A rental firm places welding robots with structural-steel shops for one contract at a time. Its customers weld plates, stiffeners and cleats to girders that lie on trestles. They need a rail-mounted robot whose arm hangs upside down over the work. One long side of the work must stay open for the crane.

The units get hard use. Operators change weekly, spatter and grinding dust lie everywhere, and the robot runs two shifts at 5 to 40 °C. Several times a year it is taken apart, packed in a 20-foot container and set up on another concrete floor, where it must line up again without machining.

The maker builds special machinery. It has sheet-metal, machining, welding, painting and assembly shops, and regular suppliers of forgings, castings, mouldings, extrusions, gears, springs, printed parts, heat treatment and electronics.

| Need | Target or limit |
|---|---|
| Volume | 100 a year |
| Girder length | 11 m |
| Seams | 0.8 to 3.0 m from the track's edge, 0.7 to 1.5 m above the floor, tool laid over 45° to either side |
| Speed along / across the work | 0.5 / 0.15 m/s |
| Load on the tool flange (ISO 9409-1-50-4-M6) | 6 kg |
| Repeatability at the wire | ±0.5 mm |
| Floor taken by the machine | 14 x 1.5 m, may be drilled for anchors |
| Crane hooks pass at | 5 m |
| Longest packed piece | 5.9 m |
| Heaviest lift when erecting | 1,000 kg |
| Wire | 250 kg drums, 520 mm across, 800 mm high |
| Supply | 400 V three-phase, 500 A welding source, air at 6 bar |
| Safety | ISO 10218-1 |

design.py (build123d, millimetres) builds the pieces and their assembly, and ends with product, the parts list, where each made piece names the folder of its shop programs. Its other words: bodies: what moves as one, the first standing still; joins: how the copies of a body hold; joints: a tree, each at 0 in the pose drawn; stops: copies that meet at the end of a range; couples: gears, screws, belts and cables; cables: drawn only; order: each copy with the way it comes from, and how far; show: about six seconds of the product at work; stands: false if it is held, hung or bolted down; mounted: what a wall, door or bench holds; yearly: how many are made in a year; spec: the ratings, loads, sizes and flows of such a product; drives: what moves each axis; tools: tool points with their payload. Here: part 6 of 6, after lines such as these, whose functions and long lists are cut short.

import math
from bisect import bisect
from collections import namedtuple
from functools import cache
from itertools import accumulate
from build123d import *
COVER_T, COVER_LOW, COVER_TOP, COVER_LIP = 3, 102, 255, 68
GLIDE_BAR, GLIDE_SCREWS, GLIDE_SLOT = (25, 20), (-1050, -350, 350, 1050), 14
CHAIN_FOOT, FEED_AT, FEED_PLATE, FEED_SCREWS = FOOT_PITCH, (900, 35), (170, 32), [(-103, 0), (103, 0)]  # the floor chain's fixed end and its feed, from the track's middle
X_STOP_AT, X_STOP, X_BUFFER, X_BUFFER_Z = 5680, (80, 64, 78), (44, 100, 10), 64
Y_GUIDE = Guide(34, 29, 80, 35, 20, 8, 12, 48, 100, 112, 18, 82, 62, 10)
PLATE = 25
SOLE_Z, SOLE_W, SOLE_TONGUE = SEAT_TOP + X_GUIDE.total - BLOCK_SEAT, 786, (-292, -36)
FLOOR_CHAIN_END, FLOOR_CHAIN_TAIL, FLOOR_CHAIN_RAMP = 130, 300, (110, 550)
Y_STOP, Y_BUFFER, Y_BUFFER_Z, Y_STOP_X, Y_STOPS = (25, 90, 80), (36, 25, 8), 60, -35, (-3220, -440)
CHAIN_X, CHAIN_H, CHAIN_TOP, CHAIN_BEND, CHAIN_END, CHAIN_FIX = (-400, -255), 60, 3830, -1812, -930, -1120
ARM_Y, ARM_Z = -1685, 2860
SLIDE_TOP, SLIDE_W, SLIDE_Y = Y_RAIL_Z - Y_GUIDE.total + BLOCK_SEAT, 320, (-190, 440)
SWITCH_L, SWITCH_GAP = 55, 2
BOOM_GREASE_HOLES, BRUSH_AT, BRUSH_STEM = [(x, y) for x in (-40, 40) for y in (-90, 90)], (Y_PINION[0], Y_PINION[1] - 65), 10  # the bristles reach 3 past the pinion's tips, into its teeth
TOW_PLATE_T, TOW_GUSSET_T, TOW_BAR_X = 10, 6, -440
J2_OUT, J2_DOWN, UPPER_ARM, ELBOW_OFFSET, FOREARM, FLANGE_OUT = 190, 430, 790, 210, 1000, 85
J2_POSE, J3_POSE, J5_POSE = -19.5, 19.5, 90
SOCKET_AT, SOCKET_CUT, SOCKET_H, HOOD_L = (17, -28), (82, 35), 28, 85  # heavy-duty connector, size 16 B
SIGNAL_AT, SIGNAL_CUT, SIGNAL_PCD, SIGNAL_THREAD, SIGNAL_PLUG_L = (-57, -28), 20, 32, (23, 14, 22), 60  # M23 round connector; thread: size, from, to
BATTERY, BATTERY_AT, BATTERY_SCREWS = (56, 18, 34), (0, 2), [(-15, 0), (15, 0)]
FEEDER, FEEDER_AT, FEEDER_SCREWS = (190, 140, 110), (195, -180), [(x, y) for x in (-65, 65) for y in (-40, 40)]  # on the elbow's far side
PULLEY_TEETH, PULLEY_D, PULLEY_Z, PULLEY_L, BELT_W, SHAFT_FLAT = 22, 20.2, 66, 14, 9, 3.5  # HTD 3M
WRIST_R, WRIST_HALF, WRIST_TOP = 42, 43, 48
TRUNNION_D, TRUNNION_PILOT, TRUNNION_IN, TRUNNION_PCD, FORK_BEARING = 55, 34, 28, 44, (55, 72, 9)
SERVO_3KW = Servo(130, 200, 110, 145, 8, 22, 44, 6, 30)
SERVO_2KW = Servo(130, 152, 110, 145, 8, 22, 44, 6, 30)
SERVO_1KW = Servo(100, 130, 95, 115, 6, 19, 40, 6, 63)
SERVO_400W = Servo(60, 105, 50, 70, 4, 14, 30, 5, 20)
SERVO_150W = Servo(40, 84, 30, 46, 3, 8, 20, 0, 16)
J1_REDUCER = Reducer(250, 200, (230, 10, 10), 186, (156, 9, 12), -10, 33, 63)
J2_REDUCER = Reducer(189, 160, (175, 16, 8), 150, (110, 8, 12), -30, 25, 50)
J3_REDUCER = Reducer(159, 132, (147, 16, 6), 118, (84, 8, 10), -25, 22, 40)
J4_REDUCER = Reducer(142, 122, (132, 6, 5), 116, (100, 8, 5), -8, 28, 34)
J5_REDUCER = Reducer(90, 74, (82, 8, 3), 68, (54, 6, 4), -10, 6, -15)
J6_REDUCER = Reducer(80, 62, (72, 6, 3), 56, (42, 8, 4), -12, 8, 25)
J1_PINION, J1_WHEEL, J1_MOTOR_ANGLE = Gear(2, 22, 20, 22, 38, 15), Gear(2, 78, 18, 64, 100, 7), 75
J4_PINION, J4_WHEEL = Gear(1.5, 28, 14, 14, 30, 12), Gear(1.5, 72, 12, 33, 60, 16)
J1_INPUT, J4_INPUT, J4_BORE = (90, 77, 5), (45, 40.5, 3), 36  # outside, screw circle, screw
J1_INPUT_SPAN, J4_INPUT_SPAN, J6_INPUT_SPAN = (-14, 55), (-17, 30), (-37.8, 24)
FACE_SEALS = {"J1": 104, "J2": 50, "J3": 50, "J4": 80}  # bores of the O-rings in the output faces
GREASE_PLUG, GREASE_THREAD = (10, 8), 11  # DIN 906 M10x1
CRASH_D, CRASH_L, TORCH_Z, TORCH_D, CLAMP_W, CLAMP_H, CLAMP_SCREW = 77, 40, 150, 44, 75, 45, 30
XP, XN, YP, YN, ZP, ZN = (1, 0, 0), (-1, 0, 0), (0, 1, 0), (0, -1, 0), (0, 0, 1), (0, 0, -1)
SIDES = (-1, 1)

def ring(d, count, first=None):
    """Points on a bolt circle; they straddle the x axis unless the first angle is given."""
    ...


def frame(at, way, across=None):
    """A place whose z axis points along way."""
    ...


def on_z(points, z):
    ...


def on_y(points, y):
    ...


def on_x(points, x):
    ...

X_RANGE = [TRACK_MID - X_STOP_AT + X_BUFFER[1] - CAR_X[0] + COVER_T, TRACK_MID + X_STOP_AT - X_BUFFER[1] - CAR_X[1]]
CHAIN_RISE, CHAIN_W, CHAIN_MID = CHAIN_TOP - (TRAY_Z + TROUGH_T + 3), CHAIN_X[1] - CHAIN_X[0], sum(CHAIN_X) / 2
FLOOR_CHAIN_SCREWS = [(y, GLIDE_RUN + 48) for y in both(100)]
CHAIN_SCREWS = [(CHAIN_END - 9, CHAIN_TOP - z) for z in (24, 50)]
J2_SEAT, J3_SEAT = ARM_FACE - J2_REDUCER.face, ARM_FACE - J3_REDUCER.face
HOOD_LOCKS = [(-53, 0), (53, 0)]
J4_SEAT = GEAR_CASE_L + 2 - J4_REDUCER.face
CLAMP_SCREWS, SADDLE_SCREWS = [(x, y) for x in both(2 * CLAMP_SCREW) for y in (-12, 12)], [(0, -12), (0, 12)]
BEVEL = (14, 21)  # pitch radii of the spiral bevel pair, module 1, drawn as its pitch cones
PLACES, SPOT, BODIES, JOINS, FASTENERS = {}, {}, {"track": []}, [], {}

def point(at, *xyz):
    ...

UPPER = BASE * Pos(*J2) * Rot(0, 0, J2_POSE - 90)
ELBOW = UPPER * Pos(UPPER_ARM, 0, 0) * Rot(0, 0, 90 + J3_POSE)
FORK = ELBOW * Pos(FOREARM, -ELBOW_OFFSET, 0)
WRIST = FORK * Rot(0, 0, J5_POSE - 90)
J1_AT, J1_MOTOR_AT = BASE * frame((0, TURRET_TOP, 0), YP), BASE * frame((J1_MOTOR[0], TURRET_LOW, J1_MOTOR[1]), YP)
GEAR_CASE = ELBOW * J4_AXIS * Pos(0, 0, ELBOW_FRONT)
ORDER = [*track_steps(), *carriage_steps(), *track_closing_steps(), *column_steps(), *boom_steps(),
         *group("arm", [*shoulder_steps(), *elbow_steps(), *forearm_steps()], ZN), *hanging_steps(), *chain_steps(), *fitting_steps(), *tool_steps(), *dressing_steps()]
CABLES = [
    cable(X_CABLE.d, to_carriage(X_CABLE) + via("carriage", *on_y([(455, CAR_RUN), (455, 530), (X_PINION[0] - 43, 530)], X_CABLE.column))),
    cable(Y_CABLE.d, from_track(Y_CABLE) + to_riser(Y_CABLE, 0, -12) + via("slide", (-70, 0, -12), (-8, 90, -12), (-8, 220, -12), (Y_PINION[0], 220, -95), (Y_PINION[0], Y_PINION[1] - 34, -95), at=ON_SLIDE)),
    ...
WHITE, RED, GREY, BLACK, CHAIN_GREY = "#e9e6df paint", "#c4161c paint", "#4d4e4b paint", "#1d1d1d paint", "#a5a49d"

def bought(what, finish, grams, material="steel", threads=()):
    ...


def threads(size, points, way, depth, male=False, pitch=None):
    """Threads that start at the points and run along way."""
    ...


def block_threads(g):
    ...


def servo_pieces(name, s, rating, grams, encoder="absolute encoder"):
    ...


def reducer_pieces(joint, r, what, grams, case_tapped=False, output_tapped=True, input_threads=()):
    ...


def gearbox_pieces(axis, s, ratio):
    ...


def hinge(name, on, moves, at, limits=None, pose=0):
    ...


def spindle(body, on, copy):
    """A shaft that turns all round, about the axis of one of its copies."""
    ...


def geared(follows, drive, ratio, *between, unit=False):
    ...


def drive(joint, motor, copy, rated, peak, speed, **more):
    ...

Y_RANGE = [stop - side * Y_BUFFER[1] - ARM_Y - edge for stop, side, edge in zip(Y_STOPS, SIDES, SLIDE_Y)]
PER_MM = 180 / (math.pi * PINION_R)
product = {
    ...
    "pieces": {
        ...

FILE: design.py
        "Boom rail": bought("profile rail size 35, 2760 long", "steel", 17400),
        "Boom block": bought("flanged ball runner block size 35 with scrapers", "steel", 1560, threads=block_threads(Y_GUIDE)),
        "Rack": bought("hardened rack module 3, 29 x 29 x 1000", "blackened steel", 5700),
        "Short rack": bought("hardened rack module 3, 29 x 29 x 500", "blackened steel", 2850),
        "Track buffer": bought("polyurethane buffer 44 x 100, M10 stud", "#17506e plastic", 190, "rubber", threads(X_BUFFER[2], [(0, 0, 0)], ZN, 12, True)),
        "Boom buffer": bought("polyurethane buffer 36 x 25, M8 stud", "#17506e plastic", 45, "rubber", threads(Y_BUFFER[2], [(0, 0, 0)], ZN, 12, True)),
        "Limit switch": bought("inductive proximity sensor M12x1, 24 V", "chrome", 30, "brass", threads(12, [(0, 0, 0)], ZN, SWITCH_L, True, 1)),
        "Switch nut": bought("thin lock nut M12x1", "chrome", 4, "brass", threads(12, [(0, 0, 0)], ZP, 4, pitch=1)),
        "Earth lug": bought("earth ring terminal M6 with toothed washer", "zinc steel", 4, "copper"),
        "Tube plug": bought("ribbed end plug for tube 20 x 2", "black plastic", 2, "PE"),
        "Guide eye": bought("ribbed end plug with eye for tube 20 x 2", "dark grey plastic", 6, "PA6"),
        "Hole cap": bought("ribbed blanking plug for a 28 hole", "#c4161c plastic", 5, "PE"),
        "Glide bar": bought("glide bar 25 x 20 x 2246 for a chain trough", "black plastic", 1060, "PE", threads(6, [(x, 0, 0) for x in GLIDE_SCREWS], YN, 18)),
        "Cable clamp": bought("split strain relief frame with seven rubber inserts", "black plastic", 400, "PA6"),
        "End washer": bought("shaft end washer 13 x 40 x 3", "blackened steel", 26),
        "Grease plug": bought("taper plug DIN 906 M10x1", "blackened steel", 4, threads=threads(GREASE_PLUG[0], [(0, 0, 0)], ZN, GREASE_PLUG[1], True, 1)),
        "Connector box": bought("connector box for 400 V drives, feedback and 500 A welding", "dark grey paint", 2200, "aluminium", threads(6, on_y(FEED_SCREWS, 0), YP, 12)),
        "Floor chain bed": bought("gliding energy chain 160 x 50, R250, lower run", "black plastic", 5000, "PA6"),
        "Floor chain loop": bought("gliding energy chain 160 x 50, R250, bend and upper run", "black plastic", 10500, "PA6", threads(8, on_x(FLOOR_CHAIN_SCREWS, FLOOR_CHAIN_END), XN, 18)),
        "Boom chain bed": bought("closed energy chain 145 x 60, R250, lower run", f"{CHAIN_GREY} plastic", 1800, "PA6"),
        "Boom chain loop": bought("closed energy chain 145 x 60, R250, bend and upper run", f"{CHAIN_GREY} plastic", 4600, "PA6",
                                  threads(6, [(CHAIN_BEND - y, TOW_BAR_X + COVER_T - CHAIN_MID, CHAIN_RISE / 2 + z - CHAIN_TOP) for y, z in CHAIN_SCREWS], YP, 16)),
        "Balancer": bought("spring balancer 3 to 5 kg on an M8 eye bolt", "#e3cd6a paint", 1900, "aluminium", threads(8, [(0, 0, 0)], ZP, 12, True)),
        "Wire feeder": bought("four-roll robot wire feeder 42 V 100 W, insulated case", "dark grey paint", 5500, "aluminium", threads(6, on_z(FEEDER_SCREWS, 0), ZN, 14)),
        "Drum": bought("drum of welding wire 1.2 mm, 250 kg", "#dedbd2 paint", 262000, "fibreboard"),
        "Drum hood": bought("pay-off hood for a 520 drum", "clear", 1300, "PC"),
        "Wire outlet": bought("conduit quick coupling for a pay-off hood", "aluminium", 180, "aluminium"),
        "Grease pump": bought("grease pump 24 V 30 W, 1.5 litres", "#e4dcd5 plastic", 4200, "aluminium"),
        "Grease distributor": bought("progressive grease distributor", "aluminium", 200, "aluminium"),
        "Grease dispenser": bought("battery-driven grease dispenser, 250 cm3 cartridge, five outlets", "black plastic", 1100, "PA6"),
        "Grease brush": bought("round grease brush 40 x 25 with hollow stem M10x1", "black plastic", 40, "PA6", threads(BRUSH_STEM, [(0, 0, 0)], ZN, PLATE, True, 1)),
        "Torch cleaner": bought("torch cleaning station with wire cutter, 24 V, 6 bar", "#cfcfcb paint", 15000, "aluminium"),
        "Junction box": bought("24 V fieldbus input and output box with air regulator", "#38302f paint", 5000),
        "Socket": bought("keyed heavy-duty connector 16 B, 500 V, 6 x 40 A, 36 x 10 A and earth: panel half with pins", "#3a3a3a paint", 260, "aluminium", threads(4, on_z(HOOD_LOCKS, SOCKET_H), ZN, 14)),
        "Power plug": bought("keyed heavy-duty connector 16 B, 500 V, 6 x 40 A, 36 x 10 A and earth: hood with gland", "#3a3a3a paint", 420, "aluminium"),
        "Signal socket": bought("keyed round connector M23, 19 poles: flange socket", "chrome", 60, "brass", threads(SIGNAL_THREAD[0], [(0, 0, SIGNAL_THREAD[2])], ZN, 12, True, 1)),
        "Signal plug": bought("keyed round connector M23, 19 poles: cable plug with gland", "chrome", 110, "brass", threads(SIGNAL_THREAD[0], [(0, 0, SIGNAL_THREAD[1])], ZP, 8, pitch=1)),
        "Encoder battery": bought("primary battery pack 3.6 V, 2 x ER14505, with lead and plug", "black plastic", 55, "ABS", threads(4, on_z(BATTERY_SCREWS, 0), ZP, 10)),
        "Collision sensor": bought("torch collision sensor 77, 24 V", "aluminium", 600, "aluminium", threads(5, on_z(SADDLE_SCREWS, CRASH_L), ZN, 13)),

        "Seam sensor": bought("laser seam sensor 24 V", "#cfcfcb paint", 550, "aluminium", threads(4, [(0, side * 15, 0) for side in SIDES], ZP, 9)),
        "Torch": bought("water-cooled MIG torch 500 A, 36 degree neck", "#b4b4b2 paint", 1400, "brass"),
        "Torch sleeve": bought("slit insulating sleeve 44 x 48 x 55 for a torch holder", "black plastic", 20, "PA6-GF30"),
        **servo_pieces("Servo 3 kW", SERVO_3KW, "400 V 3 kW 9.5 N m", 12000, "safety-rated absolute encoder"),
        **servo_pieces("Servo 2 kW", SERVO_2KW, "400 V 2 kW 6.4 N m", 9000),
        **servo_pieces("Servo 1.3 kW", SERVO_1KW, "400 V 1.3 kW 4.1 N m", 5800, "safety-rated absolute encoder"),
        **servo_pieces("Servo 400 W", SERVO_400W, "400 V 400 W 1.27 N m", 1700),
        **servo_pieces("Servo 150 W", SERVO_150W, "400 V 150 W 0.48 N m", 750),
        **gearbox_pieces("X", SERVO_2KW, 25),
        **gearbox_pieces("Y", SERVO_1KW, 40),
        **reducer_pieces("J1", J1_REDUCER, "hollow cycloidal reducer size 100C, 36.75:1, 980 N m", (6200, 11600, 1700), input_threads=threads(5, on_z(ring(J1_INPUT[1], 6), J1_INPUT_SPAN[0]), ZP, 16)),
        **reducer_pieces("J2", J2_REDUCER, "cycloidal reducer size 100N, 141:1, 1000 N m", (2600, 10000, 400)),
        **reducer_pieces("J3", J3_REDUCER, "cycloidal reducer size 42N, 126:1, 412 N m", (1700, 4250, 350)),
        **reducer_pieces("J4", J4_REDUCER, "hollow strain wave reducer size 32, bore 36, 30:1, with cross roller bearing", (1150, 1750, 220), True, False, threads(J4_INPUT[2], on_z(ring(J4_INPUT[1], 6), J4_INPUT_SPAN[0]), ZP, 16)),
        **reducer_pieces("J5", J5_REDUCER, "flat strain wave reducer size 20, 100:1, with cross roller bearing", (170, 400, 150), output_tapped=False),
        **reducer_pieces("J6", J6_REDUCER, "hollow strain wave reducer size 17, 50:1, with cross roller bearing", (200, 520, 80)),
        "Bevel pinion": bought("spiral bevel reducer set, module 1, 28:42", "steel", 60),
        "Bevel wheel": bought("spiral bevel reducer set, module 1, 28:42", "steel", 65),
        "Pulley": bought("toothed pulley HTD 3M, 22 teeth, one flange, bore 8", "aluminium", 10, "aluminium", threads(3, [(SERVO_150W.shaft / 2, 0, PULLEY_L / 2)], XP, 6)),
        "Pinion spacer": bought("spacer ring 10 x 13 x 6", "steel", 3),
        "J5 belt": bought("toothed belt HTD 675-3M-9", "black rubber", 15, "rubber"),
        "J6 belt": bought("toothed belt HTD 585-3M-9", "black rubber", 13, "rubber"),
        "Fork bearing inner": bought("thin-section ball bearing 6811-2RS", "steel", 35),
        "Fork bearing outer": bought("thin-section ball bearing 6811-2RS", "steel", 48),
        "Pinion bearing inner": {"bought": "BEARING 6800-2RS"},
        "Pinion bearing outer": {"bought": "BEARING 6800-2RS"},
        "Cable bush": bought("rubber cable bush 46 x 54 x 10", "black rubber", 8, "rubber NBR"),
        "Elbow bush": bought("rubber cable bush 36 x 44 x 10", "black rubber", 6, "rubber NBR"),
        "Flange bush": bought("slit rubber cable bush 4 x 12 x 8", "black rubber", 1, "rubber NBR"),
        **{f"{joint} face O ring": {"bought": f"ORING {bore}x2", "material": "rubber NBR"} for joint, bore in FACE_SEALS.items()},
        "J1 seal": bought("radial shaft seal 60 x 75 x 8", "black rubber", 20, "rubber NBR"),
        "J4 seal": bought("radial shaft seal 30 x 72 x 10", "black rubber", 45, "rubber NBR"),
        "Liner seal": bought("radial shaft seal 16 x 24 x 5", "black rubber", 3, "rubber NBR"),
        "Trunnion O ring": {"bought": f"ORING {TRUNNION_PILOT - 0.5}x2", "material": "rubber NBR"},
        **{f"{joint} O ring": {"bought": f"ORING {r.pilot - 3.6:g}x2", "material": "rubber NBR"} for joint, r in (("J1", J1_REDUCER), ("J2", J2_REDUCER), ("J3", J3_REDUCER), ("J4", J4_REDUCER), ("J6", J6_REDUCER))},
        "Board post": {"bought": "STANDOFF M3x10"},
        "Joint dowel": {"bought": "ISO2338 8x24"},
        "Diamond pin": bought("hardened diamond locating pin 8 x 24, shank 8 m6, head 7.96", "steel", 8),
        "Long dowel": {"bought": "ISO2338 8x40"},
        "Frame dowel": {"bought": "ISO2338 10x30"},
        "Flange dowel": {"bought": "ISO2338 6x16"},
        "Column dowel": {"bought": "ISO2338 16x40"},
        **{f"Nut M{size}": {"bought": f"ISO4032 M{size}", "finish": "blackened steel"} for size in (6, 8, 12, 20)},
        **FASTENERS,
    },
    "bodies": BODIES,
    # Welds are MAG fillet and butt welds. Reducers, rails and racks have class 12.9 screws; all screws but the earth studs get thread locker, and motor flanges liquid gasket.
    "joins": JOINS,
    # The arm's ranges are limits in the controller, safety-rated for J1 to J3. It also keeps the long tool off the links near the ends of J2, J3 and J5.
    "joints": [
        {"name": "X", "type": "slide", "on": "track", "moves": "carriage", "at": [0, 0, SOLE_Z], "axis": XP, "range": X_RANGE},
        {"name": "Y", "type": "slide", "on": "carriage", "moves": "slide", "at": [0, ARM_Y, SLIDE_TOP], "axis": YP, "range": Y_RANGE},
        hinge("J1", "slide", "turret", J1_AT, (-175, 175)),
        hinge("J2", "turret", "upper arm", UPPER * Pos(0, 0, J2_SEAT), (-95, 159), J2_POSE),
        hinge("J3", "upper arm", "elbow", ELBOW * Pos(0, 0, J3_SEAT), (-125, 95), J3_POSE),
        hinge("J4", "elbow", "forearm", GEAR_CASE * Pos(0, 0, J4_SEAT), (-183, 183)),
        hinge("J5", "forearm", "wrist", FORK, (-126, 129), J5_POSE),
        hinge("J6", "wrist", "flange", WRIST * frame((0, WRIST_TOP, 0), YP), (-360, 360)),
        spindle("X pinion", "carriage", "Travel pinion-1"), spindle("X rotor", "carriage", "X gearbox input-1"),
        spindle("Y pinion", "slide", "Travel pinion-2"), spindle("Y rotor", "slide", "Y gearbox input-1"),
        spindle("J1 wheel", "turret", "J1 wheel-1"), spindle("J1 rotor", "turret", "J1 pinion-1"),
        spindle("J2 rotor", "turret", "J2 reducer input-1"), spindle("J3 rotor", "elbow", "J3 reducer input-1"),
        spindle("J4 wheel", "elbow", "J4 wheel-1"), spindle("J4 rotor", "elbow", "J4 pinion-1"),
        spindle("J5 wave", "forearm", "Pulley-1"), spindle("J5 rotor", "forearm", "Servo 150 W rotor-1"),
        spindle("J6 wave", "wrist", "J6 reducer input-1"), spindle("J6 shaft", "wrist", "Pulley-3"), spindle("J6 rotor", "forearm", "Servo 150 W rotor-2"),
    ],
    "stops": [{"joint": "X", "at": X_RANGE[0], "between": ["Apron-1", "Track buffer-3"]}, {"joint": "X", "at": X_RANGE[1], "between": ["Carriage sole-1", "Track buffer-1"]},
              {"joint": "Y", "at": Y_RANGE[0], "between": ["Slide plate-1", "Boom buffer-1"]}, {"joint": "Y", "at": Y_RANGE[1], "between": ["Slide plate-1", "Boom buffer-2"]}],
    "couples": [
        geared("X pinion", "X", PER_MM, "Travel pinion-1", "Rack-9"), geared("X rotor", "X pinion", 25, "X gearbox input-1", "X gearbox output-1", unit=True),
        geared("Y pinion", "Y", -PER_MM, "Travel pinion-2", "Rack-12"), geared("Y rotor", "Y pinion", 40, "Y gearbox input-1", "Y gearbox output-1", unit=True),
        geared("J1 wheel", "J1", -36.75, "J1 reducer input-1", "J1 reducer output-1", unit=True), geared("J1 rotor", "J1 wheel", -J1_WHEEL.teeth / J1_PINION.teeth, "J1 pinion-1", "J1 wheel-1"),
        geared("J2 rotor", "J2", 141, "J2 reducer input-1", "J2 reducer output-1", unit=True),
        geared("J3 rotor", "J3", -126, "J3 reducer input-1", "J3 reducer output-1", unit=True),
        geared("J4 wheel", "J4", -30, "J4 reducer input-1", "J4 reducer output-1", unit=True), geared("J4 rotor", "J4 wheel", -J4_WHEEL.teeth / J4_PINION.teeth, "J4 pinion-1", "J4 wheel-1"),
        geared("J5 wave", "J5", -100, "J5 reducer input-1", "J5 reducer output-1", unit=True), {"follows": "J5 rotor", "drive": "J5 wave", "between": ["Pulley-1", "Pulley-2"], "belt": "J5 belt-1"},
        geared("J6 wave", "J6", -50, "J6 reducer input-1", "J6 reducer output-1", unit=True), geared("J6 shaft", "J6 wave", -BEVEL[1] / BEVEL[0], "Bevel pinion-1", "Bevel wheel-1", unit=True),
        {"follows": "J6 rotor", "drive": "J6 shaft", "between": ["Pulley-3", "Pulley-4"], "belt": "J6 belt-1"},  # J5 turns this belt too, which the controller allows for
    ],
    "drives": [
        drive("X", "Servo 2 kW", 1, 3200, 9500, 500), drive("Y", "Servo 1.3 kW", 1, 3200, 9500, 150),
        drive("J1", "Servo 3 kW", 1, 950, 2450, 203), drive("J2", "Servo 3 kW", 2, 1000, 2500, 203), drive("J3", "Servo 1.3 kW", 2, 410, 1030, 214),
        drive("J4", "Servo 400 W", 1, 54, 100, 392), drive("J5", "Servo 150 W", 1, 28, 57, 276), drive("J6", "Servo 150 W", 2, 21, 44, 480, **{"with": "J5"}),
    ],
    "tools": [{"on": "Tool flange-1", "at": point(WRIST, 0, FLANGE_OUT, 0), "payload_kg": 6}],
    # Supply, all from the control cabinet and the power source, through the connector box at mid-track; each has its breaker in the cabinet, and each power cable its earth core:
    #   400 V three-phase, 13 kVA: eight servo amplifiers. Peak currents: J1 and J2 21 A, X 15 A, Y and J3 10 A, J4 4 A, J5 and J6 2 A.
    #   24 V 10 A: the eight brakes, each on its amplifier's brake output, and the encoder board, sensors, pump and cleaner.  5 V 1 A, sensed: X and Y encoders.  42 V 5 A: feeder.  500 A: arc.
    # X and Y motor, brake and encoder: a hybrid cable each.  J1 to J6 motors and brakes: power trunk, power plug, base socket (31 of its 43 poles) and a branch each.
    # The signal trunk's 19 cores carry 24 V, six encoder pairs, the collision signal and the seam sensor's two pairs, through the M23 plug to the encoder board; 22.5 V arrive.
    # J1 to J6 encoders: the same branches, and the board's own 5 V converter with 3.6 V backup.  Collision and seam sensors: sensor branch and the board's plug J8.
    # X and Y limit switches, grease pump and torch cleaner: junction box and field cable.
    # Welding current: 95 mm2 lead to the feeder.  Gas, water both ways and the feeder's cores: hose bundle.  Both go on in the torch cable, 1.3 m long.
    # Feeder and torch are insulated from the robot, and the work's return lead goes straight to the power source.
    # Air, 6 bar: connector box, floor chain, the junction box's regulator and the torch cleaner.
    # The stop buttons are on cabinet and pendant: two channels cut the amplifiers' torque, drop the brakes and stop the arc.
    "cables": CABLES,
    "order": ORDER,
    "show": [
        {"move": {"X": -280, "Y": 400, "J1": -90, "J2": 40, "J3": -60, "J5": -140}, "seconds": 2.7},
        {"move": {"X": 920}, "seconds": 2.4, "steady": True},
        {"move": {"J4": 30, "J6": 90}, "seconds": 0.6},
        {"move": {"Y": -700}, "seconds": 2.4, "steady": True},
        {"move": {"X": 0, "Y": 0, "J1": 0, "J2": 0, "J3": 0, "J4": 0, "J5": 0, "J6": 0}, "seconds": 2},
    ],
    "stands": False,
    "mounted": [name for name in BODIES["track"] if name.startswith("Foot-")],  # by two M16 floor anchors each, which are not drawn
    "spec": {"grams": 4300000, "volts": 400},
}
